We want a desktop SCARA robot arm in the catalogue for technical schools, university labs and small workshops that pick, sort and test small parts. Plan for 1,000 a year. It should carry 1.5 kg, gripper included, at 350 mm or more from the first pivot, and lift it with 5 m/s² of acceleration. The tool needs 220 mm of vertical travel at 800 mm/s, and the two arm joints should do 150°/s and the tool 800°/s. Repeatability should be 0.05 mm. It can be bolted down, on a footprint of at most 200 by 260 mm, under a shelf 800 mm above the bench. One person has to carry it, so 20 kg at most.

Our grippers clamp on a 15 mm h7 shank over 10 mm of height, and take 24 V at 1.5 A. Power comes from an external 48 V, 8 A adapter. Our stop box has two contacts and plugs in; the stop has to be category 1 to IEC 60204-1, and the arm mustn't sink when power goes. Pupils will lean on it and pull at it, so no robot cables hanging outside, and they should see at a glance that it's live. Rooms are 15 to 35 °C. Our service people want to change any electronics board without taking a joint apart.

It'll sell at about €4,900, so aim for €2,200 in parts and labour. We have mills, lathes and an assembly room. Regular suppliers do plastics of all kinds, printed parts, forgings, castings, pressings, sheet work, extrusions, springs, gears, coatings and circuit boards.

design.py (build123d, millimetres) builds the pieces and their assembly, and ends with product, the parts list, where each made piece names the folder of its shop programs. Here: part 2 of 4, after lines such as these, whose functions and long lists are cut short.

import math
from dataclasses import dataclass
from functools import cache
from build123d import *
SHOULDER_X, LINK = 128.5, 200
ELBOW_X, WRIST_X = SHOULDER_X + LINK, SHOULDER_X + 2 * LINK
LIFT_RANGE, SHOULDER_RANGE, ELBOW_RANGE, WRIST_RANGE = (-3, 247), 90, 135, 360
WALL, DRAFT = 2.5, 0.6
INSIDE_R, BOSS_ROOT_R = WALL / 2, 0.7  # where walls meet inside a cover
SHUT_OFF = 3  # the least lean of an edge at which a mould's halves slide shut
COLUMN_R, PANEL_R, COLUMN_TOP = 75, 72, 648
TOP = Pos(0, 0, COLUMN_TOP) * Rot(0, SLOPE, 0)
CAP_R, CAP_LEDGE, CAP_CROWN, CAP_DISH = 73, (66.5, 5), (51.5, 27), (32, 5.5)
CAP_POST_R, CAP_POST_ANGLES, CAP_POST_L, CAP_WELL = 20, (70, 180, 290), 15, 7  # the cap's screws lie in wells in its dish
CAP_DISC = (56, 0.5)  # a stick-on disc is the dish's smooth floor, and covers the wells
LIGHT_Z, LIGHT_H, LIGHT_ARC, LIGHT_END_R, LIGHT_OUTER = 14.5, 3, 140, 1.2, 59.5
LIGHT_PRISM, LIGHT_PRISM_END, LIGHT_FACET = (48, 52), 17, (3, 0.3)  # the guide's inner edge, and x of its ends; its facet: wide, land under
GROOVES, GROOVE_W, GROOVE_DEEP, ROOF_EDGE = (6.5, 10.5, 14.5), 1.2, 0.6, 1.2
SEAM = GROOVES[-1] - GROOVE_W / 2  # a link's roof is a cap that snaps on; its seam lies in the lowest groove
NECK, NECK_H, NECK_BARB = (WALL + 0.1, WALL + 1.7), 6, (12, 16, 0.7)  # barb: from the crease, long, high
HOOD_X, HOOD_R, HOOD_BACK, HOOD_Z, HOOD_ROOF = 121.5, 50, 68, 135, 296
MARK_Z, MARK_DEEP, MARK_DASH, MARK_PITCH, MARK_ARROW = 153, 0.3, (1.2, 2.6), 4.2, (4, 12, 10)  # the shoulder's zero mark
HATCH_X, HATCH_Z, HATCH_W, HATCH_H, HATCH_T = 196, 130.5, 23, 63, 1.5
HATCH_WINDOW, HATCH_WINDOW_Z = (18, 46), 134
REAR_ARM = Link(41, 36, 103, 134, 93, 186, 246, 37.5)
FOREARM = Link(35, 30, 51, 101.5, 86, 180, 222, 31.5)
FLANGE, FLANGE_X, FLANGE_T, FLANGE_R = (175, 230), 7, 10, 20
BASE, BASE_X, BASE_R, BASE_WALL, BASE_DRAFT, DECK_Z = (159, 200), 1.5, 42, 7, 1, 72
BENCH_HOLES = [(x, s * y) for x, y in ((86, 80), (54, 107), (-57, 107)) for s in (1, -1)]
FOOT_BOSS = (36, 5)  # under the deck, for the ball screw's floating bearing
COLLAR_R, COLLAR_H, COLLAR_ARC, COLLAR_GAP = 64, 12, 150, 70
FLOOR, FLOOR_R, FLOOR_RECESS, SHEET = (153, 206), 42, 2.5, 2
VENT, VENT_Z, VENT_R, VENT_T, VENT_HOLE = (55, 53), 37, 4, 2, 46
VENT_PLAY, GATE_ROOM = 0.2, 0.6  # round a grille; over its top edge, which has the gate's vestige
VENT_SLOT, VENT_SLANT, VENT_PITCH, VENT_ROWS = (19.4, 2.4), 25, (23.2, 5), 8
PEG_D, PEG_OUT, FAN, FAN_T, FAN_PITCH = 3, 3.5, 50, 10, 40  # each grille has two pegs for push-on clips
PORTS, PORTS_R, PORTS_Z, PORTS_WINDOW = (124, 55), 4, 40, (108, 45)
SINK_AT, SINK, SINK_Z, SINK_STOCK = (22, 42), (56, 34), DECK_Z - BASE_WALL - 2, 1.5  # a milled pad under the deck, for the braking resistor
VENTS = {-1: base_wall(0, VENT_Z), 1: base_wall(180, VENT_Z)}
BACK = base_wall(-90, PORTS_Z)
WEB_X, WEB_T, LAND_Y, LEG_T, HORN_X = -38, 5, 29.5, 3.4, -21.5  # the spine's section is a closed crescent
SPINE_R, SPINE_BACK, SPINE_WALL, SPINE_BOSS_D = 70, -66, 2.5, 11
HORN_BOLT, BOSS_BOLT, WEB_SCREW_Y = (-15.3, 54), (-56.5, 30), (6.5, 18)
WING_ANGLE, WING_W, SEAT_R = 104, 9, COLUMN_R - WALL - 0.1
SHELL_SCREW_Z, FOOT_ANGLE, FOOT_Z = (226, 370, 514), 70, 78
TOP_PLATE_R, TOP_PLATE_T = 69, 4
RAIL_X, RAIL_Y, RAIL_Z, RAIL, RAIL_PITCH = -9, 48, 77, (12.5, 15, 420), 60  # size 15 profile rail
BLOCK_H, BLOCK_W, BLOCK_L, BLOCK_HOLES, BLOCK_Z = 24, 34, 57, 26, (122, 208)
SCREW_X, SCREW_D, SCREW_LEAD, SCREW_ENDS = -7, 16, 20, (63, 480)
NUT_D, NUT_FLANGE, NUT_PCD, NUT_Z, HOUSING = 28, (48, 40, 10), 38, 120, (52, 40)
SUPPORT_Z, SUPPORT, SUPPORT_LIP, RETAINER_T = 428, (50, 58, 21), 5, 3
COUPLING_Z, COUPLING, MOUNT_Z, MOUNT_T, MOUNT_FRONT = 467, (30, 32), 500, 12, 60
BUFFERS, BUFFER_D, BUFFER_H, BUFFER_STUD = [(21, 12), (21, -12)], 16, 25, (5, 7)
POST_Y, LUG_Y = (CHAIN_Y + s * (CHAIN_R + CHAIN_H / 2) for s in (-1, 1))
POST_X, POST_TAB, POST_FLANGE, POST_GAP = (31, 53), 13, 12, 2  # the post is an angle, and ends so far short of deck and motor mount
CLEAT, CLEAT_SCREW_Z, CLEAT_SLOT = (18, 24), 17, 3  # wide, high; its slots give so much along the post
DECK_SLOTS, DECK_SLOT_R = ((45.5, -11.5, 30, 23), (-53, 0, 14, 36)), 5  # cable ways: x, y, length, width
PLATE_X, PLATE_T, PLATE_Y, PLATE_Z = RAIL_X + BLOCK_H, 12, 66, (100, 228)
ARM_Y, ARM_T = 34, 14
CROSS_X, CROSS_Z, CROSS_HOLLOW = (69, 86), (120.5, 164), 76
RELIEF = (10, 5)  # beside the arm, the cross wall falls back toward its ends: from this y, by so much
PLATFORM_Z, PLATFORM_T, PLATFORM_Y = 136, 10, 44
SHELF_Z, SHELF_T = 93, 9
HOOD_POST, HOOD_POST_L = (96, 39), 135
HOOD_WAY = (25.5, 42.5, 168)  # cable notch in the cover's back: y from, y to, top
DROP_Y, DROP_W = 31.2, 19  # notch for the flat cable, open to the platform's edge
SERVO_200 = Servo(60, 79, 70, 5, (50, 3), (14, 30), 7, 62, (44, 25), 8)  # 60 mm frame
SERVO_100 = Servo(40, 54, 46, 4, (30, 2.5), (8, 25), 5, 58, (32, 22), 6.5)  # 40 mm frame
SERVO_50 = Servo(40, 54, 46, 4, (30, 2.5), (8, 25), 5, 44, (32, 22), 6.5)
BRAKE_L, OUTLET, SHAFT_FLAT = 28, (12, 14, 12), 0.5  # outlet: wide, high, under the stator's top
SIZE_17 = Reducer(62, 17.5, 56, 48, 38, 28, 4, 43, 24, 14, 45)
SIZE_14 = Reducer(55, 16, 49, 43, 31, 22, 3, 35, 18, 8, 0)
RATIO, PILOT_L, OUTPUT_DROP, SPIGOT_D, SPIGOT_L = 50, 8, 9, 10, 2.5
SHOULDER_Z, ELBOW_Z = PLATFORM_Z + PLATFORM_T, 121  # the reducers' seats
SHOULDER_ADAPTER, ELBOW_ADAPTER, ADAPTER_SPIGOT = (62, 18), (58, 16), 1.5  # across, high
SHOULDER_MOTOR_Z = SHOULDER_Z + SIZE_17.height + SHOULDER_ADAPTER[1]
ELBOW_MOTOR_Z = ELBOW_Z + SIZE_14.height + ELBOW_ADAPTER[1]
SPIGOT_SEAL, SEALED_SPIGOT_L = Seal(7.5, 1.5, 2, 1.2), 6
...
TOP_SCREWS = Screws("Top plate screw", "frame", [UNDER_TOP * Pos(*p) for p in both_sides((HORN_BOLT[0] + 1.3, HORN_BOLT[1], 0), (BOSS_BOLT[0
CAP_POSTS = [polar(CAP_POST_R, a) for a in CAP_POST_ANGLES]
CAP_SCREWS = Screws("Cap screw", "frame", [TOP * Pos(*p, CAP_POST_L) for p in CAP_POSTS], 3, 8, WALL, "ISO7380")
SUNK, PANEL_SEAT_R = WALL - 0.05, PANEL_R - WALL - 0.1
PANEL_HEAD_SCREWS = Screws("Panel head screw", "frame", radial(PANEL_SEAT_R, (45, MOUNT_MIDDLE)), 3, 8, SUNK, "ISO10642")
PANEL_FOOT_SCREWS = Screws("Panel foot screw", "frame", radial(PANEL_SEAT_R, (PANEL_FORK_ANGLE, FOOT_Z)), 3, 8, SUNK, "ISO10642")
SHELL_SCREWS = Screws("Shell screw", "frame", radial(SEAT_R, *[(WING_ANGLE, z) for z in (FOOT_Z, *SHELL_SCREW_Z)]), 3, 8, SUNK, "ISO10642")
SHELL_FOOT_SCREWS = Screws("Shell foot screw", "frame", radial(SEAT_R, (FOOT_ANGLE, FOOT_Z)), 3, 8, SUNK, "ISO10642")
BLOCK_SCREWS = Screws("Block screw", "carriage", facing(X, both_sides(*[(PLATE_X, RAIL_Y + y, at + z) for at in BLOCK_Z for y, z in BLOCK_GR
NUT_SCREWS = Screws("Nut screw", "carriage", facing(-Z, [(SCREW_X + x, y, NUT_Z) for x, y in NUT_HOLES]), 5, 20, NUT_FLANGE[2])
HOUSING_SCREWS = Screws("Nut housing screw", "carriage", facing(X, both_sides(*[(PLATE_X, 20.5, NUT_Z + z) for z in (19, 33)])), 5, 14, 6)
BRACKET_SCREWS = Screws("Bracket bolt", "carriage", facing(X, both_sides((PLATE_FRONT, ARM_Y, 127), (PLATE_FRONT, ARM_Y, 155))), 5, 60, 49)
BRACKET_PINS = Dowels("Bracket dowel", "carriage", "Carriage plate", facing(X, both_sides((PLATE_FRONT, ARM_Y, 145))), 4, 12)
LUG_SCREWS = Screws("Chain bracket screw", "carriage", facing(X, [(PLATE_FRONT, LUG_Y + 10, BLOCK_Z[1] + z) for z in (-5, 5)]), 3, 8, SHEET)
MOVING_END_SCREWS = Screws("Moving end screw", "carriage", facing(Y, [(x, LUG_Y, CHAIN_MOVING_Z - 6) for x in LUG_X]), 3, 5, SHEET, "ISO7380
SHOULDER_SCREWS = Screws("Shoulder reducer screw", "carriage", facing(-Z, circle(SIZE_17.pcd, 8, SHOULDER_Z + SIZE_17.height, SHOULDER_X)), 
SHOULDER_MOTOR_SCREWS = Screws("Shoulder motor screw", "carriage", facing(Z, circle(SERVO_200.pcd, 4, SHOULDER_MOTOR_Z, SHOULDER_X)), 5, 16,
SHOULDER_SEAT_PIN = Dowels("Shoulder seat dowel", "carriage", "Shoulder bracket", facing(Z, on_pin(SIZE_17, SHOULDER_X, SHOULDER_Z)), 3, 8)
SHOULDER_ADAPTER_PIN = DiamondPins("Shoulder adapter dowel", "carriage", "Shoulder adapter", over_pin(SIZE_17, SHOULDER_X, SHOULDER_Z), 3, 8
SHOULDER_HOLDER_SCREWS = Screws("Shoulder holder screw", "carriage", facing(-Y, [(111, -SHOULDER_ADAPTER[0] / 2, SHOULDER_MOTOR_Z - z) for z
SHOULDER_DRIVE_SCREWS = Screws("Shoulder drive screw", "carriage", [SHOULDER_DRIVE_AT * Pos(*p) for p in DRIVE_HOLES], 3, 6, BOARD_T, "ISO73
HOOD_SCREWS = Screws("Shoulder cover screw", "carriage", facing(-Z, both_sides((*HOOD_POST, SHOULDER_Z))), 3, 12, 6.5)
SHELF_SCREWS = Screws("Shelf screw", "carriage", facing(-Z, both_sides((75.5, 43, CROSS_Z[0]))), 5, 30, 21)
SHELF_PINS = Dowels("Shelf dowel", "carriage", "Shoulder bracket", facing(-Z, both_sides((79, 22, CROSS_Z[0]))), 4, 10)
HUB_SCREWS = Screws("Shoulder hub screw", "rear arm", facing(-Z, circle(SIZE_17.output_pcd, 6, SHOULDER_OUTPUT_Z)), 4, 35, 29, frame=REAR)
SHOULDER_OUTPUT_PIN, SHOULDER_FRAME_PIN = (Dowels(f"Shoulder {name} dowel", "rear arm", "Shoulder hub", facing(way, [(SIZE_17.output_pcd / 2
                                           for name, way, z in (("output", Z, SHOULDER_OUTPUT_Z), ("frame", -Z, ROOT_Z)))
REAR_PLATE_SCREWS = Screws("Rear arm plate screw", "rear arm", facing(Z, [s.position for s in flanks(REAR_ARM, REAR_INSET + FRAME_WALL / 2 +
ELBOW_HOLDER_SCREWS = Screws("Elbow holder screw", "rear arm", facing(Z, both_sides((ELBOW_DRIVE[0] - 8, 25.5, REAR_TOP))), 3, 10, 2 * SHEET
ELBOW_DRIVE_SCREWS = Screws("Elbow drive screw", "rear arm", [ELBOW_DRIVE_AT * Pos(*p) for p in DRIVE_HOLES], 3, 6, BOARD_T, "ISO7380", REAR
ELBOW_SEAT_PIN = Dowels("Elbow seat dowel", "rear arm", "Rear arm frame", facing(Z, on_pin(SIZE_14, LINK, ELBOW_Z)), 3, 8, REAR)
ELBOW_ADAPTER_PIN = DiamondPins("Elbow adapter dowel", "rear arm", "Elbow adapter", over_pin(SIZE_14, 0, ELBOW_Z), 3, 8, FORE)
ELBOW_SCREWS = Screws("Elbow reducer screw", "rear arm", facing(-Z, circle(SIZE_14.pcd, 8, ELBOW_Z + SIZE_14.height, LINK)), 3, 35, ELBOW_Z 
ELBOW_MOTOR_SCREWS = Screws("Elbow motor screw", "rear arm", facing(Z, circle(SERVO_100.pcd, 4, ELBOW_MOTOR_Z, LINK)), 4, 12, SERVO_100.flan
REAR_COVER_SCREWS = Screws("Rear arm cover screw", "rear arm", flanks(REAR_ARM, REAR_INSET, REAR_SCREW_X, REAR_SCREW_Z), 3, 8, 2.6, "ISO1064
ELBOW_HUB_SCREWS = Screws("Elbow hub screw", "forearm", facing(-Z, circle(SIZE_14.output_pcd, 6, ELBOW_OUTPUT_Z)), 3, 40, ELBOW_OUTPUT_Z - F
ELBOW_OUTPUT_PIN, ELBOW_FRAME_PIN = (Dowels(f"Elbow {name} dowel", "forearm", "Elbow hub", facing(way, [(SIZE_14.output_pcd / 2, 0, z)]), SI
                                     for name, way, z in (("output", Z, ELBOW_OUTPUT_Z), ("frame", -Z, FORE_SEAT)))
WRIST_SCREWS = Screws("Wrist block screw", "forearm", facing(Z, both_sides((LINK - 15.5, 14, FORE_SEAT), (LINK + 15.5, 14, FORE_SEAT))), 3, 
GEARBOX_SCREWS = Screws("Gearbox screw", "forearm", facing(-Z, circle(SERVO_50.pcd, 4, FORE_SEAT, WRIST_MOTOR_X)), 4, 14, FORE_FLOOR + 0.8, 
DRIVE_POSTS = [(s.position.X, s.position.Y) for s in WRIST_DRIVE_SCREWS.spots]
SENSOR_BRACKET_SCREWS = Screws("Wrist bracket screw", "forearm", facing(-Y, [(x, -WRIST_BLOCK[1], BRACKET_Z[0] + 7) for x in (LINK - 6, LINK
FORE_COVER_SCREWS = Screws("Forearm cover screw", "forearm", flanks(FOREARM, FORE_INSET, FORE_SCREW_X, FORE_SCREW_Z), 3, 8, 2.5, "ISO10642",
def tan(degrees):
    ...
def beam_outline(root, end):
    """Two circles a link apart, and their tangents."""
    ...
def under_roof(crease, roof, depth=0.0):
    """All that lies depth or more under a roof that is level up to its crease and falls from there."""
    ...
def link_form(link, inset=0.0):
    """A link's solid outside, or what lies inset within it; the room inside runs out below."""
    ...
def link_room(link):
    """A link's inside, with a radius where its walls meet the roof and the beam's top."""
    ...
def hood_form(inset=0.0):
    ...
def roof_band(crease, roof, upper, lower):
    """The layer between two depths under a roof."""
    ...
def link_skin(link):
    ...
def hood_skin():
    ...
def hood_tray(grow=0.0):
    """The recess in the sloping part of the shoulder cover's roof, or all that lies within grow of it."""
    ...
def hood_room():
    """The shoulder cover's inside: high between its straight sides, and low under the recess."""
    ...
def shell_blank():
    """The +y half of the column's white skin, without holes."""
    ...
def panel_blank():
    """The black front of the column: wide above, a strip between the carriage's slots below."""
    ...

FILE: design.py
def cap_form(inside=False):
    """The cap about its own axis: ledge, cone, crown and dish."""
    (ledge_r, ledge_z), (crown_r, crown_z), (dish_r, dish_deep) = CAP_LEDGE, CAP_CROWN, CAP_DISH
    floor_r, floor_z = dish_r - 3, crown_z - dish_deep
    with BuildPart() as form:
        with BuildSketch(Plane.XZ) as half:
            if inside:
                Polygon((0, -1), (ledge_r + 0.8, -1), (ledge_r + 0.6, 1), (crown_r - 1.3, crown_z - WALL), (dish_r + 1.4, crown_z - WALL),
                        (floor_r + 1.4, floor_z - WALL), (0, floor_z - WALL), align=None)
            else:
                Polygon((0, 0), (CAP_R, 0), (CAP_R - 0.2, 1.5), CAP_LEDGE, CAP_CROWN, (dish_r, crown_z), (floor_r, floor_z), (0, floor_z), align=None)
            fillet([v for v in half.vertices() if v.X > 1 and v.Y > ledge_z + 1], 1)
        revolve(axis=Axis.Z)
    return form.part


def sector(inner, outer, angle):
    """Part of a ring, centred on +x."""
    with BuildSketch() as ring:
        with BuildLine():
            a, b = (CenterArc((0, 0), r, -angle / 2, angle) for r in (inner, outer))
            Line(a @ 0, b @ 0)
            Line(a @ 1, b @ 1)
        make_face()
    return ring.sketch


def light_slot(play=0.0, outer=CAP_R):
    with BuildPart() as slot:
        extrude(Pos(0, 0, LIGHT_Z + play) * sector(LIGHT_PRISM[1], outer, LIGHT_ARC), amount=LIGHT_H - 2 * play, dir=(0, 0, 1))
        fillet(near(slot.edges().filter_by(GeomType.LINE), lambda e: e.length > LIGHT_H), LIGHT_END_R)
    return slot.part


def base_form(inset=0.0, low=FLANGE_T, high=DECK_Z):
    """The base's drafted housing, or the room inside it."""
    with BuildPart() as form:
        for z in (low, high):
            less = inset + (z - FLANGE_T) * tan(BASE_DRAFT)
            with BuildSketch(Plane((BASE_X, 0, z))):
                RectangleRounded(BASE[0] - 2 * less, BASE[1] - 2 * less, BASE_R - less)
        loft(ruled=True)
    return form.part


def block(xs, ys, zs, mode=Mode.ADD):
    """A box between limits."""
    with Locations((min(xs), min(ys), min(zs))):
        Box(abs(xs[1] - xs[0]), abs(ys[1] - ys[0]), abs(zs[1] - zs[0]), align=Align.MIN, mode=mode)


def turned(*points):
    """Revolves an outline of (diameter, z) about z."""
    with BuildSketch(Plane.XZ) as half:
        Polygon(*[(d / 2, z) for d, z in points], align=None)
    return revolve(half.sketch, Axis.Z)


def arc_slot(radius, width, middle, sweep, x=0.0):
    with BuildSketch() as slot:
        with BuildLine():
            path = CenterArc((x, 0), radius, middle - sweep / 2, sweep)
        SlotArc(path, width)
    return slot.sketch


def face_groove(spot, seal):
    """Cuts an O-ring's groove in a face; the place's z points out of the metal."""
    with BuildSketch(Plane(spot)) as groove:
        Circle((seal.bore - PILOT_PLAY) / 2 + seal.wide)
        Circle((seal.bore - PILOT_PLAY) / 2, mode=Mode.SUBTRACT)
    return extrude(groove.sketch, amount=-seal.deep, mode=Mode.SUBTRACT)


def near(items, test):
    return [item for item in items if test(item)]


# ================================================================ base
def base_casting():
    """The base as the sand leaves it, before any machining."""
    with BuildPart() as base:
        with BuildSketch(Plane((FLANGE_X, 0, 0))):
            RectangleRounded(*FLANGE, FLANGE_R)
        extrude(amount=FLANGE_T, taper=BASE_DRAFT)
        add(base_form())
        fillet(base.faces().filter_by(Plane.XY).sort_by(Axis.Z)[1].inner_wires()[0].edges(), 2)
        room = base_form(BASE_WALL, -3, DECK_Z - BASE_WALL)
        add(room.fillet(3, room.edges().group_by(Axis.Z)[-1]), mode=Mode.SUBTRACT)
        with Locations((SCREW_X, 0, DECK_Z - BASE_WALL)):
            Cone(FOOT_BOSS[0] / 2 - 0.5, FOOT_BOSS[0] / 2, FOOT_BOSS[1], align=DOWN_FROM)
        fillet(near(base.edges().filter_by(GeomType.CIRCLE), lambda e: abs(e.radius - FOOT_BOSS[0] / 2) < 0.01), 2.5)
        with BuildSketch(Plane((*SINK_AT, DECK_Z - BASE_WALL))):
            RectangleRounded(*SINK, 5)
        pad = extrude(amount=SINK_Z - SINK_STOCK - DECK_Z + BASE_WALL, taper=10)
        root = pad.faces().sort_by(Axis.Z)[-1]
        fillet(near(base.edges(), lambda e: root.distance_to(e @ 0.5) < 0.01), 2)
    return base.part


def vent_recess():
    with BuildSketch() as recess, Locations((0, (GATE_ROOM - VENT_PLAY) / 2)):
        RectangleRounded(VENT[0] + 2 * VENT_PLAY, VENT[1] + VENT_PLAY + GATE_ROOM, VENT_R + VENT_PLAY)
    return recess.sketch


def port_recess():
    return RectangleRounded(PORTS[0] + 0.6, PORTS[1] + 0.6, PORTS_R + 0.3)


def port_window():
    return RectangleRounded(*PORTS_WINDOW, PORTS_R)


def make_base():
    with BuildPart() as base:
        add(base_casting())
        # the collar that the shells and the front panel are screwed to
        with BuildSketch(Plane.XY.offset(DECK_Z)) as collar:
            add(sector(COLLAR_R, PANEL_SEAT_R, COLLAR_GAP))
            for side in (1, -1):
                add(Rot(0, 0, side * (COLLAR_GAP + COLLAR_ARC) / 4) * sector(COLLAR_R, PANEL_SEAT_R, (COLLAR_ARC - COLLAR_GAP) / 2))
                add(Rot(0, 0, side * FOOT_ANGLE) * sector(COLLAR_R, SEAT_R, COLLAR_ARC - 2 * FOOT_ANGLE))
            fillet(near(collar.vertices(), lambda v: abs(math.hypot(v.X, v.Y) - PANEL_SEAT_R) < 0.01 and 50 < abs(math.degrees(math.atan2(v.Y, v.X))) < FOOT_ANGLE), 2.5)
        extrude(amount=COLLAR_H)
        with BuildSketch(Plane((BASE_X, 0, 0))):
            RectangleRounded(*FLOOR, FLOOR_R)
        extrude(amount=FLOOR_RECESS + SHEET, mode=Mode.SUBTRACT)
        bore(facing(Z, [(*p, 0) for p in BENCH_HOLES]), CLEARANCE[6], 0, FLANGE_T)
        # deck: bearing bore, cable ways and buffers
        seat = [Pos(SCREW_X, 0, DECK_Z)]
        bore(seat, BEARINGS["6000"][1], SCREW_ENDS[0] - 0.3 - DECK_Z, 0)
        bore(seat, 22, -BASE_WALL - FOOT_BOSS[1], 0)
        lead_in(seat, BEARINGS["6000"][1])
        with BuildSketch(Plane.XY.offset(DECK_Z)):
            for x, y, length, width in DECK_SLOTS:
                with Locations((x, y)):
                    RectangleRounded(length, width, DECK_SLOT_R)
        extrude(amount=-BASE_WALL - 3, mode=Mode.SUBTRACT)
        tapped([Pos(*p, DECK_Z) for p in BUFFERS], BUFFER_STUD[0], BASE_WALL, through=True)
        SPINE_PINS.press(BASE_WALL)
        SPINE_SCREWS.clear(3)
        POST_FOOT_SCREWS.clear(3)
        with Locations((*SINK_AT, SINK_Z)):
            Box(*SINK, SINK_STOCK, align=DOWN_FROM, mode=Mode.SUBTRACT)
        RESISTOR_SCREWS.tap(DECK_Z - SINK_Z)
        FLOOR_SCREWS.tap()
        PANEL_FOOT_SCREWS.tap(PANEL_SEAT_R - COLLAR_R)
        SHELL_FOOT_SCREWS.tap(SEAT_R - COLLAR_R)
        # a recess and an air hole in each side
        for side, wall in VENTS.items():
            with BuildSketch(Plane(wall * Pos(0, 0, -VENT_T))):
                add(vent_recess())
            extrude(amount=VENT_T + 2, mode=Mode.SUBTRACT)
            bore([wall], VENT_HOLE, -BASE_WALL - 0.5, 0)
            bore([wall * Pos(*p) for p in VENT_PEGS[side]], CLEARANCE[PEG_D], -BASE_WALL - 0.5, 0)
        # and a window for the ports in the back
        with BuildSketch(Plane(BACK * Pos(0, 0, -SHEET))):
            add(port_recess())
        extrude(amount=SHEET + 1, mode=Mode.SUBTRACT)
        with BuildSketch(Plane(BACK)):
            add(port_window())
        extrude(amount=-BASE_WALL - 0.5, mode=Mode.SUBTRACT)
        PORT_SCREWS.tap(BASE_WALL - SHEET)
    return base.part


def grille(side):
    """Its outer face is at z = 0."""
    with BuildPart() as vent:
        with BuildSketch():
            RectangleRounded(*VENT, VENT_R)
            with Locations((0, -0.5)), GridLocations(*VENT_PITCH, 2, VENT_ROWS):
                SlotOverall(*VENT_SLOT, rotation=-VENT_SLANT, mode=Mode.SUBTRACT)
        extrude(amount=-VENT_T)
        with BuildSketch(), Locations(*FAN_CORNERS):
            Circle(PEG_D / 2 + (CLIP_DEPTH[side] + 1) * tan(DRAFT))  # the pegs have their size where the clips bite
        extrude(amount=-CLIP_DEPTH[side] - PEG_OUT, taper=DRAFT)
        chamfer(vent.edges().group_by(Axis.Z)[0], LEAD_IN)
    return vent.part


def make_right_vent():
    return grille(-1)


def make_left_vent():
    with BuildPart() as vent:
        add(grille(1).mirror(Plane.YZ))
    return vent.part


def dsub_outline(wide, high, corner):
    """The D of a D-sub, with its long side up."""
    with BuildSketch() as outline:
        Trapezoid(wide + corner * tan(DSUB_SIDES) * 2, high, 90 - DSUB_SIDES, rotation=180)
        fillet(outline.vertices(), corner)
    return outline.sketch


def make_port_plate():
    """Its inner face is at z = 0."""
    inner = BACK * Pos(0, 0, -SHEET)
    with BuildPart() as plate:
        with BuildSketch():
            RectangleRounded(*PORTS, PORTS_R)
            for at, d in ((INLET_AT, 16.2), (STOP_AT, 12.2), (RELEASE_AT, 12.2), (CELL_AT, HOLDER[0] + 0.2)):
                with Locations(at):
                    Circle(d / 2, mode=Mode.SUBTRACT)
            with Locations(SWITCH_AT):
                Rectangle(*SWITCH_HOLE, mode=Mode.SUBTRACT)
            for x, y, wide, high in EARED.values():
                with Locations((x, y)):
                    RectangleRounded(wide + 0.4, high + 0.4, 1, mode=Mode.SUBTRACT)
            with Locations(*DSUBS.values()):
                add(dsub_outline(*DSUB_OPENING, 2.5), mode=Mode.SUBTRACT)
                SlotCenterToCenter(EAR_PITCH, LOCK_HOLE, mode=Mode.SUBTRACT)
        extrude(amount=SHEET)
        PORT_SCREWS.clear(within=inner)
        EAR_SCREWS.clear(within=inner)
    return plate.part


def make_floor_plate():
    with BuildPart() as plate:
        with BuildSketch(Plane((BASE_X, 0, FLOOR_RECESS))):
            RectangleRounded(FLOOR[0] - 0.6, FLOOR[1] - 0.6, FLOOR_R)
        extrude(amount=SHEET)
        FLOOR_SCREWS.clear()
        bore(CONTROL_SCREWS.spots, STANDOFF_D, -CONTROL_Z, 0)
    return plate.part

# ================================================================ column
def spine_section(stock=0.0):
    """A web with a land, two legs, two horns with a rail seat and a wing each, and a round back; stock lies on land and seats."""
    spread = math.degrees(math.asin(WING_W / 2 / SEAT_R))
    front, tip, back = (polar(SEAT_R, WING_ANGLE + k * spread) for k in (-1, 0, 1))
    seat, datum, land = RAIL_X + stock, RAIL_Y + RAIL[1] / 2 - stock, WEB_X + stock
    knee, hip = Vector(WEB_X - 0.5, LAND_Y + 1.5), Vector(RAIL_X - 8, RAIL_Y - 9)
    behind_leg = lambda x: (x, knee.Y + LEG_T + (x - knee.X) * (hip.Y - knee.Y) / (hip.X - knee.X))
    root, heel = polar(SPINE_R, WING_ANGLE + spread), (SPINE_BACK, math.sqrt(SPINE_R**2 - SPINE_BACK**2))
    with BuildSketch() as hollow:
        half = [behind_leg(WEB_BACK), behind_leg(HORN_X), (HORN_X, SPINE_R), (SPINE_BACK + SPINE_WALL, SPINE_R)]
        Polygon(*half, *[(x, -y) for x, y in reversed(half)], align=None)
        Circle(SPINE_R - SPINE_WALL, mode=Mode.INTERSECT)
        with Locations(*both_sides((*BOSS_BOLT, 0))):
            Circle(SPINE_BOSS_D / 2, mode=Mode.SUBTRACT)
        fillet(near(hollow.vertices(), lambda v: v.X > SPINE_BACK + SPINE_WALL + 0.1 and abs(abs(v.Y) - BOSS_BOLT[1]) > 0.01), 1.5)
    with BuildSketch() as section:
        with BuildLine():
            Polyline(heel, (SPINE_BACK, 0), (land, 0), (land, LAND_Y), (knee.X, LAND_Y), knee, hip, (seat, hip.Y), (seat, datum),
                     (RAIL_X + 2, datum), (RAIL_X + 2, RAIL_Y + 10), (RAIL_X - 1, RAIL_Y + 11), front)
            ThreePointArc(front, tip, back)
            Line(back, root)
            RadiusArc(root, heel, -SPINE_R)
        make_face()
        mirror(about=Plane.XZ)
        add(hollow.sketch, mode=Mode.SUBTRACT)
    return section.sketch


def make_spine():
    with BuildPart() as spine:
        extrude(Pos(0, 0, DECK_Z) * spine_section(), amount=COLUMN_TOP, dir=Z)
        split(bisect_by=Plane(UNDER_TOP), keep=Keep.BOTTOM)
        for screws in (RAIL_SCREWS, SPINE_SCREWS, TOP_SCREWS, SHELL_SCREWS):
            screws.tap()
        for screws in (SUPPORT_SCREWS, MOUNT_SCREWS):
            screws.clear()
            bore(screws.spots, COUNTERBORE[screws.d], WEB_X - SPINE_BACK - SPINE_WALL, WEB_X - SPINE_BACK)  # ways for screw and driver
        SPINE_PINS.slip()
        SUPPORT_PINS.slip(WEB_T)
        MOUNT_PINS.slip()
    return spine.part


def make_screw_support():
    """Holds the ball screw's two angular contact bearings."""
    deep, wide, high = SUPPORT
    with BuildPart() as support:
        block((WEB_X, WEB_X + deep), (-wide / 2, wide / 2), (SUPPORT_Z, SUPPORT_TOP - CLAMP_GAP))
        chamfer(support.edges().filter_by(Axis.Z).group_by(Axis.X)[-1], 5)
        top = [Pos(SCREW_X, 0, SUPPORT_TOP)]
        bore(top, BEARINGS["7001"][1], SUPPORT_LIP - high, 0)
        bore(top, 23, -high, 0)
        lead_in([top[0] * Pos(0, 0, -CLAMP_GAP)], BEARINGS["7001"][1])
        SUPPORT_SCREWS.tap()
        SUPPORT_PINS.press()
        RETAINER_SCREWS.tap()
    return support.part


def make_retainer():
    with BuildPart() as retainer:
        with BuildSketch(Plane((SCREW_X, 0, SUPPORT_TOP))):
            RectangleRounded(37, 37, 4)
            Circle(11.5, mode=Mode.SUBTRACT)
        extrude(amount=RETAINER_T)
        RETAINER_SCREWS.clear()
    return retainer.part


def make_motor_mount():
    """A bulkhead for the lift's motor and drive, the chain post and the front panel. Dowels in its ears take the buffers' blow."""
    ear, neck, cheek = RAIL_X + 0.1, LAND_Y + 2.5, RAIL_Y + 7
    with BuildPart() as mount:
        with BuildSketch(Plane.XY.offset(MOUNT_Z)) as plan:
            half = [(WEB_X, LAND_Y - 0.5), (WEB_X + 6, neck), (ear, neck), (ear, cheek), (MOUNT_FRONT, cheek)]
            Polygon(*half, *[(x, -y) for x, y in reversed(half)], align=None)
            fillet(near(plan.vertices(), lambda v: abs(v.X - ear) < 0.01 and abs(v.Y) < RAIL_Y), 6.2)
            Circle(PANEL_SEAT_R, mode=Mode.INTERSECT)
            with Locations((MOUNT_FRONT, 0)):
                RectangleRounded(50, 38, 7, mode=Mode.SUBTRACT)
        extrude(amount=MOUNT_T)
        top = [Pos(SCREW_X, 0, MOTOR_Z)]
        bore(top, SERVO_200.pilot[0], -SERVO_200.pilot[1] - 0.5, 0)
        bore(top, COUPLING[0] + 4, -MOUNT_T, 0)
        lead_in(top, SERVO_200.pilot[0])
        LIFT_MOTOR_SCREWS.tap(MOUNT_T)
        POST_HEAD_SCREWS.clear()
        for screws in (MOUNT_SCREWS, PANEL_HEAD_SCREWS, LIFT_HOLDER_SCREWS):
            screws.tap()
        MOUNT_PINS.press()
        tapped([Pos(*p, MOTOR_Z) for p in BUFFERS], BUFFER_STUD[0], MOUNT_T, through=True)
    return mount.part


def standoff_holes(screws):
    """Holes for the clinch standoffs under a drive."""
    bore(screws.spots, STANDOFF_D, -DRIVE_STANDOFF, 0)


def make_lift_holder():
    """Carries the lift's drive. It is drawn lying flat, as that board does."""
    with BuildPart() as holder:
        with BuildSketch(Plane.XY.offset(-DRIVE_STANDOFF)), Locations((0, DRIVE[1] / 2)):
            RectangleRounded(DRIVE[0] + 1, LIFT_DRIVE_Z + DRIVE[1] / 2 - MOUNT_Z, 3, align=(Align.CENTER, Align.MAX))
        extrude(amount=SHEET)
        LIFT_HOLDER_SCREWS.clear(within=LIFT_DRIVE_AT)
        bore([Pos(*p) for p in DRIVE_HOLES], STANDOFF_D, -DRIVE_STANDOFF, 0)
    return holder.part


def bent_strip(plane, points, width):
    """Sheet bent to a radius of one thickness: points are its middle line's corners in the plane."""
    with BuildSketch(plane) as edge:
        with BuildLine() as middle:
            FilletPolyline(*points, radius=1.5 * SHEET)
        trace(middle.line, line_width=SHEET)
    return extrude(edge.sketch, amount=width)


def post_strip():
    x, y = POST_X[1] + 1.25 * SHEET, POST_Y - SHEET / 2
    return Plane.XY.offset(DECK_Z + POST_GAP), [(POST_X[0], y), (x, y), (x, POST_Y - SHEET + POST_FLANGE)], MOUNT_Z - DECK_Z - 2 * POST_GAP


def make_chain_post():
    """Stands between deck and motor mount, and holds the energy chain's fixed end; the side that the lift passes is flush."""
    with BuildPart() as post:
        bent_strip(*post_strip())
        UPPER_CLEAT_SCREWS.tap(SHEET)
        LOWER_CLEAT_SCREWS.tap(SHEET)
        FIXED_END_SCREWS.clear()
    return post.part


def cleat_strip():
    y, low = POST_Y - 1.5 * SHEET, DECK_Z + SHEET / 2
    return Plane.YZ.offset(POST_X[0]), [(POST_Y - SHEET - POST_TAB - 1, low), (y, low), (y, DECK_Z + CLEAT[1])], CLEAT[0]


def make_post_cleat():
    """One at each end of the chain post. The lower one's screws go in last, so that the post is never in compression."""
    with BuildPart() as cleat:
        bent_strip(*cleat_strip())
        POST_FOOT_SCREWS.tap(SHEET)
        with BuildSketch(Plane.XZ.offset(SHEET - POST_Y)), Locations(*[(x, DECK_Z + CLEAT_SCREW_Z) for x in CLEAT_X]):
            SlotCenterToCenter(CLEAT_SLOT, CLEARANCE[3], rotation=90)
        extrude(amount=SHEET, mode=Mode.SUBTRACT)
    return cleat.part


def chain_bracket_strip():
    x, y = PLATE_FRONT + SHEET / 2, LUG_Y + SHEET / 2
    return Plane.XY.offset(BLOCK_Z[1] - 10), [(x, LUG_Y + POST_TAB + 2), (x, y), (POST_X[1], y)], 20


def make_chain_bracket():
    with BuildPart() as bracket:
        bent_strip(*chain_bracket_strip())
        LUG_SCREWS.clear()
        MOVING_END_SCREWS.clear()
    return bracket.part


LIGHT_WAY = (-53.3, 0)  # over the spine's hollow


def make_top_plate():
    """Its top face is at z = 0."""
    with BuildPart() as plate:
        with BuildSketch():
            Circle(TOP_PLATE_R)
            with Locations(LIGHT_WAY):
                Circle(GROMMET_HOLE / 2, mode=Mode.SUBTRACT)
        extrude(amount=-TOP_PLATE_T)
        TOP_SCREWS.clear(within=TOP)
        tapped([Pos(*p) for p in CAP_POSTS], 3, TOP_PLATE_T, through=True)
        bore([Pos(*p) for p in LIGHT_HOLES], STANDOFF_D, -TOP_PLATE_T, 0)
    return plate.part


def cap_room():
    """The cap's inside, round the wells of its three screws."""
    with BuildPart() as room:
        add(cap_form(inside=True))
        with Locations(*[(*p, CAP_POST_L) for p in CAP_POSTS]):
            Cone(CAP_WELL / 2 + 1.6, CAP_WELL / 2 + 1.8, CAP_CROWN[1] - CAP_POST_L, align=UP_FROM, mode=Mode.SUBTRACT)
    return room.part


def make_cap():
    with BuildPart() as cap:
        add(cap_form())
        add(cap_room(), mode=Mode.SUBTRACT)
        add(light_slot(), mode=Mode.SUBTRACT)
        with Locations(*[(*p, CAP_POST_L + WALL) for p in CAP_POSTS]):
            Cone(CAP_WELL / 2, CAP_WELL / 2 + 0.2, CAP_CROWN[1] - CAP_POST_L, align=UP_FROM, mode=Mode.SUBTRACT)
        CAP_SCREWS.clear(within=TOP)
    return cap.part


def make_cap_disc():
    with BuildPart() as disc:
        Cylinder(CAP_DISC[0] / 2, CAP_DISC[1], align=UP_FROM)
    return disc.part


def make_light_guide():
    """A polished facet over the LEDs turns their light outward; the face that shows is frosted. The prism's square ends stand free in the cap, and one has the gate."""
    (inner, outer), (wide, land), play = LIGHT_PRISM, LIGHT_FACET, 0.05
    low, high = LIGHT_Z + play, LIGHT_Z + LIGHT_H - play
    with BuildPart() as guide:
        add(light_slot(play))
        add(cap_form(), mode=Mode.INTERSECT)
        Cylinder(LIGHT_OUTER, CAP_CROWN[1], align=UP_FROM, mode=Mode.INTERSECT)  # blunts the lower edge
        with BuildSketch(Plane(Rot(0, 0, -90) * Plane.XZ.location)):
            Polygon((inner, low), (outer, low), (outer, high), (inner + wide, high), (inner, low + land), align=None)
        revolve(axis=Axis.Z, revolution_arc=180)
        split(bisect_by=Plane.YZ.offset(LIGHT_PRISM_END))
    return guide.part


def make_front_panel():
    with BuildPart() as panel:
        add(panel_blank())
        PANEL_HEAD_SCREWS.clear()
    return panel.part


def make_left_shell():
    with BuildPart() as shell:
        add(shell_blank())
        SHELL_SCREWS.clear()
        SHELL_FOOT_SCREWS.clear()
    return shell.part


def make_right_shell():
    with BuildPart() as shell:
        add(make_left_shell().mirror(Plane.XZ))
    return shell.part


# ================================================================ carriage
def make_carriage_plate():
    low, high = PLATE_Z
    with BuildPart() as plate:
        with BuildSketch(Plane.YZ.offset(PLATE_X)):
            with Locations((0, (low + high) / 2)):
                RectangleRounded(2 * PLATE_Y, high - low, 5)
            with Locations((0, 189)):
                RectangleRounded(44, 42, 8, mode=Mode.SUBTRACT)
        extrude(amount=PLATE_T)
        BLOCK_SCREWS.clear(PLATE_T)
        HOUSING_SCREWS.clear(PLATE_T)
        BRACKET_SCREWS.tap(PLATE_T)
        LUG_SCREWS.tap(PLATE_T)
        BRACKET_PINS.press(PLATE_T)
    return plate.part


def make_nut_housing():
    wide, high = HOUSING
    with BuildPart() as housing:
        block((SCREW_X - NUT_FLANGE[1] / 2, PLATE_X), (-wide / 2, wide / 2), (NUT_Z, NUT_Z + high))
        chamfer(housing.edges().filter_by(Axis.Z).group_by(Axis.X)[0], 4)
        mouth = facing(-Z, [(SCREW_X, 0, NUT_Z)])
        bore(mouth, NUT_D, -high, 0)
        lead_in(mouth, NUT_D)
        NUT_SCREWS.tap()
        HOUSING_SCREWS.tap()
    return housing.part


def before_cross_wall():
    """The plan of the room in which the rear arm swings."""
    (y, back), front = RELIEF, CROSS_X[1]
    half = [(front, y), (front - back, HOOD_R), (ELBOW_X, HOOD_R)]
    with BuildSketch() as room:
        Polygon(*[(x, -y) for x, y in half], *reversed(half), align=None)
    return room.sketch


def stop_groove(stop, x):
    """The pin's track, and at each end a round pocket in which the pad can bulge."""
    ends = stop.pads(PAD_ROOM)
    with BuildSketch() as groove:
        add(arc_slot(stop.radius, stop.pin + GROOVE_PLAY, 0, ends[0] - ends[1], x))
        with Locations(*[polar(stop.radius, a, x) for a in ends]):
            Circle(stop.pad / 2 + PAD_ROOM)
    return groove.sketch


def make_shoulder_bracket():
    """Two arms through the column's slots, a cross wall, and the platform for the shoulder's reducer."""
    (back, front), (low, high) = CROSS_X, CROSS_Z
    with BuildPart() as bracket:
        with BuildSketch(Plane.XY.offset(low)) as yoke:
            with Locations(((back + front) / 2 - 5, 0)):
                Rectangle(front - back + 10, 2 * ARM_Y)
            Circle(CROSS_HOLLOW, mode=Mode.SUBTRACT)
            with Locations(((back + front) / 2, 0)):
                Rectangle(front - back, 2 * HOOD_R)
            Circle(CROSS_HOLLOW, mode=Mode.SUBTRACT)
            with Locations(*[((PLATE_FRONT + front) / 2, s * ARM_Y) for s in (1, -1)]):
                Rectangle(front - PLATE_FRONT, ARM_T)
            fillet(near(yoke.vertices(), lambda v: back - 1 < v.X < front - 1 and abs(v.Y) < HOOD_R - 1), 5.2)
        extrude(amount=high - low)
        with BuildSketch(Plane.XY.offset(PLATFORM_Z)):
            with Locations((HOOD_X, 0)):
                Circle(HOOD_R - WALL - 0.5)
                Rectangle(HOOD_X - front, 2 * PLATFORM_Y, align=(Align.MAX, Align.CENTER))
            with Locations((front, 0)):
                Rectangle(2 * HOOD_R, 2 * PLATFORM_Y, align=(Align.MIN, Align.CENTER), mode=Mode.INTERSECT)
        extrude(amount=PLATFORM_T)
        fillet(near(bracket.edges().filter_by(Axis.Z), lambda e: abs(e.center().X - front) < 0.01 and abs(abs(e.center().Y) - PLATFORM_Y) < 0.01), 3.1)
        extrude(Pos(0, 0, low) * before_cross_wall(), amount=PLATFORM_Z - low, dir=Z, mode=Mode.SUBTRACT)
        seat = [Pos(SHOULDER_X, 0, SHOULDER_Z)]
        bore(seat, SIZE_17.pilot, -PLATFORM_T, 0)
        lead_in(seat, SIZE_17.pilot)
        with BuildSketch(Plane((SHOULDER_X, DROP_Y, PLATFORM_Z))):
            RectangleRounded(DROP_W, HOOD_R, 3.1, align=(Align.CENTER, Align.MIN))
        extrude(amount=PLATFORM_T, mode=Mode.SUBTRACT)
        SHOULDER_SCREWS.clear(PLATFORM_T)
        HOOD_SCREWS.clear(PLATFORM_T)
        BRACKET_SCREWS.clear(front - PLATE_FRONT - BRACKET_SCREWS.grip)
        SHELF_SCREWS.tap()
        SHELF_PINS.press()
        SHOULDER_SEAT_PIN.press()
        BRACKET_PINS.slip()
    return bracket.part


def make_shelf():
    """Steadies the shoulder's pivot from below, and has the groove for its stop pin."""
    top = SHELF_Z + SHELF_T
    with BuildPart() as shelf:
        with BuildSketch(Plane.XY.offset(SHELF_Z)):
            with Locations((HOOD_X, 0)):
                Circle(HOOD_R)
                Rectangle(HOOD_X - CROSS_X[0], 2 * HOOD_R, align=(Align.MAX, Align.CENTER))
            Circle(CROSS_HOLLOW, mode=Mode.SUBTRACT)
        extrude(amount=CROSS_Z[0] - SHELF_Z)
        extrude(Pos(0, 0, top) * before_cross_wall(), amount=CROSS_Z[0] - top, dir=Z, mode=Mode.SUBTRACT)
        # the arm's load turns with the pivot, so the bearing's outer ring is the tight one: it is pressed down to a shoulder, with a relief under the inner ring
        seat, (_, outer, wide) = [Pos(SHOULDER_X, 0, top)], BEARINGS["6802"]
        bore(seat, outer + PRESS, PIVOT_TOP - wide - top, 0)
        bore(seat, PIVOT_RELIEF, PIVOT_TOP - wide - PIVOT_FLOAT - top, 0)
        lead_in(seat, outer + PRESS)
        extrude(Pos(0, 0, top) * stop_groove(SHOULDER_STOP, SHOULDER_X), amount=PAD_H, dir=-Z, mode=Mode.SUBTRACT)
        SHELF_SCREWS.clear(SHELF_T)
        bore(facing(Z, both_sides((*HOOD_POST, SHELF_Z))), CLEARANCE[6], 0, SHELF_T)  # ways to the shoulder cover's screws
        SHELF_PINS.slip()
    return shelf.part


def make_shoulder_adapter():
    """It has a spigot for the reducer and a register for the motor, each with an O-ring round it."""
    (across, high), (register, deep) = SHOULDER_ADAPTER, SERVO_200.pilot
    top, low = [Pos(SHOULDER_X, 0, SHOULDER_MOTOR_Z)], SHOULDER_MOTOR_Z - high
    with BuildPart() as adapter:
        with BuildSketch(Plane(top[0])):
            Rectangle(across, across)
            Circle(SERVO_200.corner / 2, mode=Mode.INTERSECT)
        extrude(amount=-high)
        with Locations((SHOULDER_X, 0, low)):
            Cylinder((SIZE_17.pilot - 2 - PILOT_PLAY) / 2, ADAPTER_SPIGOT, align=DOWN_FROM)
        bore(top, register, -deep - 0.5, 0)
        bore(top, SIZE_17.hub + 4, -high - ADAPTER_SPIGOT, 0)
        lead_in(top, register)
        face_groove(top[0], MOTOR_SEALS["Shoulder"])
        face_groove(Pos(SHOULDER_X, 0, low) * FLIP, SPLINE_SEALS["Shoulder"])
        for screws in (SHOULDER_SCREWS, SHOULDER_MOTOR_SCREWS, SHOULDER_HOLDER_SCREWS):
            screws.tap()
        SHOULDER_ADAPTER_PIN.press()
    return adapter.part


def shoulder_holder_strip():
    x, y, low = SHOULDER_DRIVE[0] + SHEET / 2, -(SHOULDER_ADAPTER[0] + SHEET) / 2, CROSS_Z[1] + 1
    return Plane.XY.offset(low), [(x, DRIVE[0] / 2 - 2), (x, y), (SHOULDER_HOLDER_SCREWS.spots[0].position.X + 5, y)], SHOULDER_DRIVE[1] + DRIVE[1] / 2 - low


def make_shoulder_holder():
    """Carries the shoulder's drive behind its motor."""
    with BuildPart() as holder:
        bent_strip(*shoulder_holder_strip())
        SHOULDER_HOLDER_SCREWS.clear()
        standoff_holes(SHOULDER_DRIVE_SCREWS)
    return holder.part


def hood_openings():
    """The notch for the bracket, and the way for the cables; both narrow upward."""
    low, edge = HOOD_Z - 5, CROSS_X[1] + 0.2
    with BuildPart() as openings:
        with BuildSketch(Plane.XZ):  # the notch's edge leans for the mould's shut-off
            Polygon((0, low), (edge + (CROSS_Z[1] - low) * tan(SHUT_OFF), low), (edge, CROSS_Z[1]), (0, CROSS_Z[1]), align=None)
        extrude(amount=HOOD_R + 5, both=True)
        near_y, far_y, top = HOOD_WAY
        with BuildSketch(Plane.YZ):
            Polygon((near_y, CROSS_Z[1]), (far_y, CROSS_Z[1]), (far_y - 0.4, top), (near_y + 0.4, top), align=None)
        extrude(amount=CROSS_X[1])
    return openings.part


def zero_mark():
    """A dashed line between two arrowheads, by which the rear arm is set straight."""
    tip, back, high = MARK_ARROW
    with BuildPart() as mark:
        with BuildSketch(Plane((HOOD_X, 0, MARK_Z), x_dir=Y, z_dir=X)):
            Polygon((tip, 0), (back, -high / 2), (back, high / 2), align=None)
            mirror(about=Plane.YZ)
            with GridLocations(0, MARK_PITCH, 1, 5):
                Rectangle(*MARK_DASH)
        extrude(amount=HOOD_R + 1)
        add(hood_form(MARK_DEEP), mode=Mode.SUBTRACT)
    return mark.part


def make_shoulder_cover():
    with BuildPart() as cover:
        add(hood_skin())
        add([hood_room(), hood_tray()], mode=Mode.SUBTRACT)
        add(hood_openings(), mode=Mode.SUBTRACT)
        add(zero_mark(), mode=Mode.SUBTRACT)
        bosses = facing(Z, both_sides((*HOOD_POST, SHOULDER_Z + HOOD_POST_L)))
        with Locations(*bosses):
            Cone(3.9, 4.1, HOOD_ROOF - SHOULDER_Z - HOOD_POST_L - 1, align=UP_FROM)
        fillet(near(cover.edges().filter_by(GeomType.CIRCLE), lambda e: abs(e.center().Z - HOOD_ROOF + WALL) < 0.01 and e.is_closed), BOSS_ROOT_R)
        bore(bosses, 4, 0, 7)  # for heat-set inserts
        with Locations(*bosses):
            Cone(1.9, 1.7, HOOD_ROOF - WALL - SHOULDER_Z - HOOD_POST_L, align=UP_FROM, mode=Mode.SUBTRACT)
    return cover.part


# ================================================================ rear arm
def spigot_groove(top):
    """Root diameter, and the two heights, of the O-ring's groove in the spigot of a hub whose face is at top."""
    return SPIGOT_D - 2 * SPIGOT_SEAL.deep, top + SPIGOT_L, top + SPIGOT_L + SPIGOT_SEAL.wide


def groove_spigot(top):
    root, low, high = spigot_groove(top)
    with Locations((0, 0, low)):
        add(make_ring(root, SPIGOT_D, high - low), mode=Mode.SUBTRACT)


def shoulder_hub_outline():
    """The pivot slides in the shelf's bearing: the reducer alone holds the hub along its axis."""
    top, pivot, c = SHOULDER_OUTPUT_Z, BEARINGS["6802"][0] - SLIDING_FIT, LEAD_IN
    end, step, spigot, journal = PIVOT_TOP - BEARINGS["6802"][2], PIVOT_TOP + PIVOT_FLOAT, SPIGOT_D - PILOT_PLAY, JOURNAL_D - PILOT_PLAY
    return [(0, end), (pivot - 2 * c, end), (pivot, end + c), (pivot, step), (journal - 2 * c, step), (journal, step + c), (journal, ROOT_Z),
            (HUB_D - 2 * c, ROOT_Z), (HUB_D, ROOT_Z + c), (HUB_D, top - c), (HUB_D - 2 * c, top), (spigot, top), (spigot, top + SEALED_SPIGOT_L - c),
            (spigot - 2 * c, top + SEALED_SPIGOT_L), (0, top + SEALED_SPIGOT_L)]


def make_shoulder_hub():
    """Joins the reducer's output to the arm, and runs on through it as the pivot in the shelf."""
    with BuildPart() as hub:
        turned(*shoulder_hub_outline())
        groove_spigot(SHOULDER_OUTPUT_Z)
        HUB_SCREWS.clear()
        SHOULDER_OUTPUT_PIN.press(SHOULDER_OUTPUT_Z - ROOT_Z)
    return hub.part


def rear_outline(inset):
    return beam_outline(REAR_ARM.root - REAR_INSET - inset, REAR_ARM.end - REAR_INSET - inset)


def between_x(low, high, wide=LINK, mode=Mode.INTERSECT):
    """A rectangle about the x axis, in the sketch at hand."""
    with Locations(((low + high) / 2, 0)):
        Rectangle(high - low, wide, mode=mode)

def make_rear_frame():
    """With its plate it is a closed box between a thick root and the elbow's seat."""
    low, top, seat_x = REAR_ARM.bottom, Plane.XY.offset(REAR_TOP), REAR_PLATE_X[1] + SHEET
    with BuildPart() as frame:
        extrude(Pos(0, 0, low) * rear_outline(0), amount=REAR_TOP - low, dir=Z)
        with BuildSketch(top) as box:
            add(rear_outline(FRAME_WALL))
            between_x(*BOX_X)
            between_x(BOX_X[1], THROAT[0], 2 * THROAT[1], Mode.ADD)
            fillet(box.vertices(), 3.5)
        extrude(amount=low + REAR_FLOOR - REAR_TOP, mode=Mode.SUBTRACT)
        # shoulder end: the room for the cable's spiral, and its way out under the turns
        bore([Pos(0, 0, ROOT_Z)], 2 * SHOULDER_LOOP_R, 0, REAR_TOP - ROOT_Z)
        x, y, deep = LOOP_EXIT
        with BuildSketch(top), Locations((x, y)):
            RectangleRounded(BOX_X[0] + 8 - x, CABLE_WAY, 3.5, align=(Align.MIN, Align.CENTER))
        extrude(amount=ROOT_Z - deep - REAR_TOP, mode=Mode.SUBTRACT)
        bore([Pos(0, 0, ROOT_Z)], JOURNAL_D, low - ROOT_Z, 0)
        lead_in([Pos(0, 0, ROOT_Z)], JOURNAL_D)
        HUB_SCREWS.clear(6)
        SHOULDER_FRAME_PIN.slip()
        bore([Pos(SHOULDER_STOP.radius, 0, low)], SHOULDER_STOP.pin + PRESS, 0, SHOULDER_STOP.length - SHOULDER_STOP.out)
        # elbow end: seat and cable window; from below, the cable's way to it and the stop pin's groove
        with BuildSketch(top) as landing:
            add(rear_outline(FRAME_WALL - 1))
            between_x(seat_x, 2 * LINK)
            fillet(landing.vertices().group_by(Axis.X)[0], 3.5)
        extrude(amount=ELBOW_Z - REAR_TOP, mode=Mode.SUBTRACT)
        seat = [Pos(LINK, 0, ELBOW_Z)]
        bore(seat, SIZE_14.pilot, -PILOT_L - 0.5, 0)
        bore(seat, ELBOW_THROAT, low - ELBOW_Z, 0)
        lead_in(seat, SIZE_14.pilot)
        with BuildSketch(top), Locations((ELBOW_WINDOW[0], 0)):
            RectangleRounded(*ELBOW_WINDOW[1:], 3.5)
        extrude(amount=low - REAR_TOP, mode=Mode.SUBTRACT)
        with BuildSketch(Plane.XY.offset(low)):
            add(stop_groove(ELBOW_STOP, LINK))
            add(Pos(LINK, 0) * sector(ELBOW_STOP.radius, 2 * REAR_ARM.end, 220))
            add(Pos(LINK, 0) * sector(ELBOW_HUB_D / 2, ELBOW_STOP.radius, 2 * ELBOW_RANGE))
            between_x(ELBOW_WINDOW[0], LINK, CABLE_WAY, Mode.ADD)
        extrude(amount=PAD_H, mode=Mode.SUBTRACT)
        ELBOW_SCREWS.clear()
        bore(ELBOW_SCREWS.spots, ELBOW_HEAD_D, ELBOW_SCREWS.grip, ELBOW_SCREWS.grip + ELBOW_HEAD_Z - low)
        for screws in (REAR_PLATE_SCREWS, ELBOW_HOLDER_SCREWS):
            screws.tap()
        ELBOW_SEAT_PIN.press()
        bore([Pos(x, 0, low) for x in (BUTTON_X, SOCKET_X)], 12.2, 0, REAR_FLOOR)
        tapped(REAR_COVER_SCREWS.spots[:2], 3, FRAME_WALL + 0.2, through=True)
        tapped(REAR_COVER_SCREWS.spots[2:], 3, 6.5)
    return frame.part


def make_rear_plate():
    with BuildPart() as plate:
        with BuildSketch(Plane.XY.offset(REAR_TOP)):
            add(rear_outline(0.2))
            between_x(*REAR_PLATE_X)
        extrude(amount=SHEET)
        REAR_PLATE_SCREWS.clear()
        ELBOW_HOLDER_SCREWS.clear()
    return plate.part


def elbow_holder_strip():
    (back, middle), wide = ELBOW_DRIVE, DRIVE[0] + 2
    x, z = back + SHEET / 2, REAR_TOP + 1.5 * SHEET
    return Plane.XZ.offset(-wide / 2), [(back - 14, z), (x, z), (x, middle + DRIVE[1] / 2 - 10)], wide


def make_elbow_holder():
    """Carries the elbow's drive; its two screws are reached from the open tower."""
    with BuildPart() as holder:
        bent_strip(*elbow_holder_strip())
        ELBOW_HOLDER_SCREWS.clear()
        standoff_holes(ELBOW_DRIVE_SCREWS)
    return holder.part


def elbow_adapter_outline():
    """Inside and outside, each from the motor's face down."""
    (across, high), (register, deep), top, c = ELBOW_ADAPTER, SERVO_100.pilot, ELBOW_MOTOR_Z, LEAD_IN
    low, spigot, hollow = top - high, SIZE_14.pilot - 2 - PILOT_PLAY, SIZE_14.hub + 4
    end = low - ADAPTER_SPIGOT
    return ([(register + 2 * c, top), (register, top - c), (register, top - deep - 0.5), (hollow, top - deep - 0.5), (hollow, end)],
            [(across - 2 * c, top), (across, top - c), (across, low + c), (across - 2 * c, low), (spigot, low), (spigot, end + c), (spigot - 2 * c, end)])


def make_elbow_adapter():
    """It is drawn about the elbow's axis."""
    inside, outside = elbow_adapter_outline()
    with BuildPart() as adapter:
        turned(*inside, *reversed(outside))
        face_groove(Pos(0, 0, ELBOW_MOTOR_Z), MOTOR_SEALS["Elbow"])
        face_groove(Pos(0, 0, ELBOW_MOTOR_Z - ELBOW_ADAPTER[1]) * FLIP, SPLINE_SEALS["Elbow"])
        ELBOW_ADAPTER_PIN.press()
        ELBOW_SCREWS.tap(within=Pos(LINK, 0, 0))
        ELBOW_MOTOR_SCREWS.tap(within=Pos(LINK, 0, 0))
    return adapter.part


def hatch_window():
    with BuildPart() as window:
        with BuildSketch(Plane.XZ):
            with Locations((HATCH_X, HATCH_WINDOW_Z)):
                RectangleRounded(*HATCH_WINDOW, 2)
        extrude(amount=FOREARM.root)
    return window.part


def barb_span(link):
    """Between which x the two barbs of a tower's neck lie."""
    before, long, _ = NECK_BARB
    return link.crease - before - long / 2, link.crease - before + long / 2


def neck_barbs(link):
    z, high = link.roof - GROOVES[1] - GROOVE_W / 2 + 0.05, NECK_BARB[2]
    sections = []
    for spot in flanks(link, NECK[0] + (z - link.bottom) * tan(DRAFT), barb_span(link), z)[::2]:
        with BuildSketch(Plane(spot.position, x_dir=Y, z_dir=X)) as section:
            Polygon((-0.5, 0), (high, 0), (high, 0.1), (0, GROOVE_W - 0.1), (-0.5, GROOVE_W - 0.1), align=None)
        sections.append(section.sketch)
    barb = loft(sections, mode=Mode.PRIVATE)
    return [barb, barb.mirror(Plane.XZ)]


@cache
def link_moulding(link):
    """A link's cover as it leaves the mould: open below, to the joint above, and at the tower's top, where a neck takes the cap."""
    band = lambda upper, lower: roof_band(link.crease, link.roof, upper, lower)
    neck = (link_form(link, NECK[0]) & band(SEAM - NECK_H, SEAM + 1)) + (link_form(link, WALL / 2) & band(SEAM, SEAM + 2)) - link_form(link, NECK[1])
    barbs = neck_barbs(link)
    with BuildPart() as cover:
        add(link_skin(link))
        add(under_roof(link.crease, link.roof, SEAM), mode=Mode.INTERSECT)
        add(link_room(link), mode=Mode.SUBTRACT)
        add([neck, *barbs])
        bore([Pos(0, 0, link.top)], 2 * link.opening, -WALL - INSIDE_R, 0)
        if link is FOREARM:
            bore([Pos(ELBOW_STOP.radius, 0, link.top)], ELBOW_STOP.pin + 2, -WALL - 0.1, 0)
            add(hatch_window(), mode=Mode.SUBTRACT)
    return cover.part


@cache
def tower_cap(link):
    """It is prised off at the two slits in its middle groove, and lays motor, plugs and sensor open from above."""
    (start, end), z = barb_span(link), link.roof - GROOVES[1]
    with BuildPart() as cap:
        add(link_skin(link))
        add([under_roof(link.crease, link.roof, SEAM), link_room(link)], mode=Mode.SUBTRACT)
        block((start - 0.3, end + 0.3), (-link.root, link.root), (z - GROOVE_W / 2, z + GROOVE_W / 2), Mode.SUBTRACT)
    return cap.part


def make_rear_cap():
    return tower_cap(REAR_ARM)


def make_rear_cover():
    with BuildPart() as cover:
        add(link_moulding(REAR_ARM))
        REAR_COVER_SCREWS.clear()
    return cover.part


# ================================================================ forearm
def elbow_hub_outline():
    top, spigot, c = ELBOW_OUTPUT_Z, SPIGOT_D - PILOT_PLAY, LEAD_IN
    return [(0, FORE_SEAT - SPIGOT_L), (spigot - 2 * c, FORE_SEAT - SPIGOT_L), (spigot, FORE_SEAT - SPIGOT_L + c), (spigot, FORE_SEAT),
            (ELBOW_HUB_D - 2 * c, FORE_SEAT), (ELBOW_HUB_D, FORE_SEAT + c), (ELBOW_HUB_D, top - c), (ELBOW_HUB_D - 2 * c, top),
            (spigot, top), (spigot, top + SEALED_SPIGOT_L - c), (spigot - 2 * c, top + SEALED_SPIGOT_L), (0, top + SEALED_SPIGOT_L)]


def make_elbow_hub():
    with BuildPart() as hub:
        turned(*elbow_hub_outline())
        groove_spigot(ELBOW_OUTPUT_Z)
        ELBOW_HUB_SCREWS.clear()
        ELBOW_OUTPUT_PIN.press(ELBOW_OUTPUT_Z - FORE_SEAT)
    return hub.part


def make_fore_frame():
    root, end, top = FOREARM.root - FORE_INSET, FOREARM.end - FORE_INSET, Plane.XY.offset(FORE_TOP)
    with BuildPart() as frame:
        extrude(Pos(0, 0, FORE_Z) * beam_outline(root, end), amount=FORE_TOP - FORE_Z, dir=Z)
        chamfer(frame.edges().group_by(Axis.Z)[-1], FORE_CHAMFER)
        # the channel leaves two walls; a cross wall with the stop pin parts it from the room for the cable's spiral
        with BuildSketch(top) as channel:
            add(beam_outline(root - 5, end - 5))
            between_x(FORE_CROSS_X[1], 2 * LINK)
            fillet(channel.vertices().group_by(Axis.X)[0], 4.2)
            between_x(FORE_WALL_END, 2 * LINK, mode=Mode.ADD)
        extrude(amount=FORE_SEAT - FORE_TOP, mode=Mode.SUBTRACT)
        with BuildSketch(top) as room:
            Circle(ELBOW_LOOP_R)
            between_x(-LINK, FORE_CROSS_X[0])
            fillet(room.vertices().group_by(Axis.X)[-1], 10)
        extrude(amount=FORE_SEAT - FORE_TOP, mode=Mode.SUBTRACT)
        with BuildSketch(Plane.XY.offset(FORE_SEAT)):
            for x, long, wide in FORE_WINDOWS:
                with Locations((x, 0)):
                    RectangleRounded(long, wide, 4.2)
        extrude(amount=-FORE_FLOOR, mode=Mode.SUBTRACT)
        bore([Pos(ELBOW_STOP.radius, 0, FORE_TOP)], ELBOW_STOP.pin + PRESS, ELBOW_STOP.out - ELBOW_STOP.length, 0)
        ELBOW_FRAME_PIN.slip(FORE_FLOOR)
        bore([Pos(0, 0, FORE_SEAT)], SPIGOT_D, -FORE_FLOOR, 0)
        lead_in([Pos(0, 0, FORE_SEAT)], SPIGOT_D)
        ELBOW_HUB_SCREWS.clear()
        # slots let the wrist's gearbox slide to tension the belt
        with BuildSketch(Plane.XY.offset(FORE_SEAT)):
            with Locations((WRIST_MOTOR_X, 0)):
                SlotCenterToCenter(TENSION, SERVO_50.pilot[0] + 0.2)
            with Locations(*[(s.position.X, s.position.Y) for s in GEARBOX_SCREWS.spots]):
                SlotCenterToCenter(TENSION, CLEARANCE[4])
        extrude(amount=-FORE_FLOOR, mode=Mode.SUBTRACT)
        seat = [Pos(LINK, 0, FORE_SEAT)]
        bore(seat, BEARINGS["6002"][1], WRIST_BEARING_Z[0] - FORE_SEAT, 0)
        bore(seat, WRIST_LIP, -FORE_FLOOR, 0)
        lead_in(seat, BEARINGS["6002"][1])
        WRIST_SCREWS.tap(FORE_FLOOR)
        tapped([Pos(*p, FORE_SEAT) for p in LID_POSTS + DRIVE_POSTS], 3, FORE_FLOOR, through=True)
        FORE_COVER_SCREWS.tap(5)
    return frame.part


def make_wrist_block():
    """Clamps the lower bearing's outer ring to the frame. The upper one slides in its bore, and a wave spring under it preloads both."""
    radius, half, back = WRIST_BLOCK
    outer, wide = BEARINGS["6002"][1:]
    with BuildPart() as housing:
        with BuildSketch(Plane((LINK, 0, FORE_SEAT + CLAMP_GAP))):
            Circle(radius)
            with Locations((radius - back, 0)):
                Rectangle(2 * radius, 2 * half, mode=Mode.INTERSECT)
        extrude(amount=WRIST_BLOCK_TOP - FORE_SEAT - CLAMP_GAP)
        mouth, top = facing(-Z, [(LINK, 0, FORE_SEAT)]), [Pos(LINK, 0, WRIST_BLOCK_TOP)]
        bore(mouth, outer, FORE_SEAT - WRIST_BEARING_Z[0] - wide, 0)
        bore(top, outer, WRIST_BEARING_Z[1] - PRELOAD_H - WRIST_BLOCK_TOP, 0)
        bore(mouth, WRIST_THROAT, FORE_SEAT - WRIST_BLOCK_TOP, 0)
        lead_in([mouth[0] * Pos(0, 0, -CLAMP_GAP), *top], outer)
        WRIST_SCREWS.clear(4)
        SENSOR_BRACKET_SCREWS.tap()
    return housing.part


SPACER, SPACER_L = (TOOL_D + 0.1, 19), WRIST_BEARING_Z[1] - WRIST_BEARING_Z[0] - BEARINGS["6002"][2]


def spacer_outline():
    (inner, outer), c = SPACER, LEAD_IN
    return [(inner, 0), (outer - 2 * c, 0), (outer, c), (outer, SPACER_L - c), (outer - 2 * c, SPACER_L), (inner + 2 * c, SPACER_L), (inner, SPACER_L - c)]


def make_inner_spacer():
    with BuildPart() as spacer:
        turned(*spacer_outline())
    return spacer.part


TOOL_THREAD = (14, 1, WRIST_BEARING_Z[1] + BEARINGS["6002"][2], 128)  # diameter, pitch, from, to
PULLEY_FLAT = (TOOL_D / 2 - SHAFT_FLAT, PULLEY_SCREW_Z - 3.5, PULLEY_SCREW_Z + 3.5)  # from the axis, from, to
INDEX_FLAT = (3, TOOL_THREAD[3] + 1, TOOL_TOP + 3)  # the index sensor sees this step


def tool_shaft_outline():
    d, pitch, start, end = TOOL_THREAD
    seat, c = WRIST_BEARING_Z[0], 0.5
    return [(0, TOOL_Z), (TOOL_D - 2 * c, TOOL_Z), (TOOL_D, TOOL_Z + c), (TOOL_D, seat - COLLAR[1]), (COLLAR[0], seat - COLLAR[1]), (COLLAR[0], seat), (TOOL_D, seat),
            (TOOL_D, start - 1.5), (d - 1.5, start - 1.5), (d - 1.5, start + 0.5), (d, start + 0.5), (d, end - 0.75), (d - 1.5, end), (d - 1.5, TOOL_TOP - c), (d - 1.5 - 2 * c, TOOL_TOP), (0, TOOL_TOP)]


def make_tool_shaft():
    with BuildPart() as shaft:
        turned(*tool_shaft_outline())
        for from_axis, low, high in (PULLEY_FLAT, INDEX_FLAT):
            block((-TOOL_D, TOOL_D), (-TOOL_D, -from_axis), (low, high), Mode.SUBTRACT)
    return shaft.part


def wrist_bracket_strip():
    y, low, high = -WRIST_BLOCK[1] - SHEET / 2, BRACKET_Z[0], BRACKET_Z[1] - SHEET / 2
    return Plane.YZ.offset(BRACKET_X[0]), [(y, low), (y, high), (4, high)], BRACKET_X[1] - BRACKET_X[0]
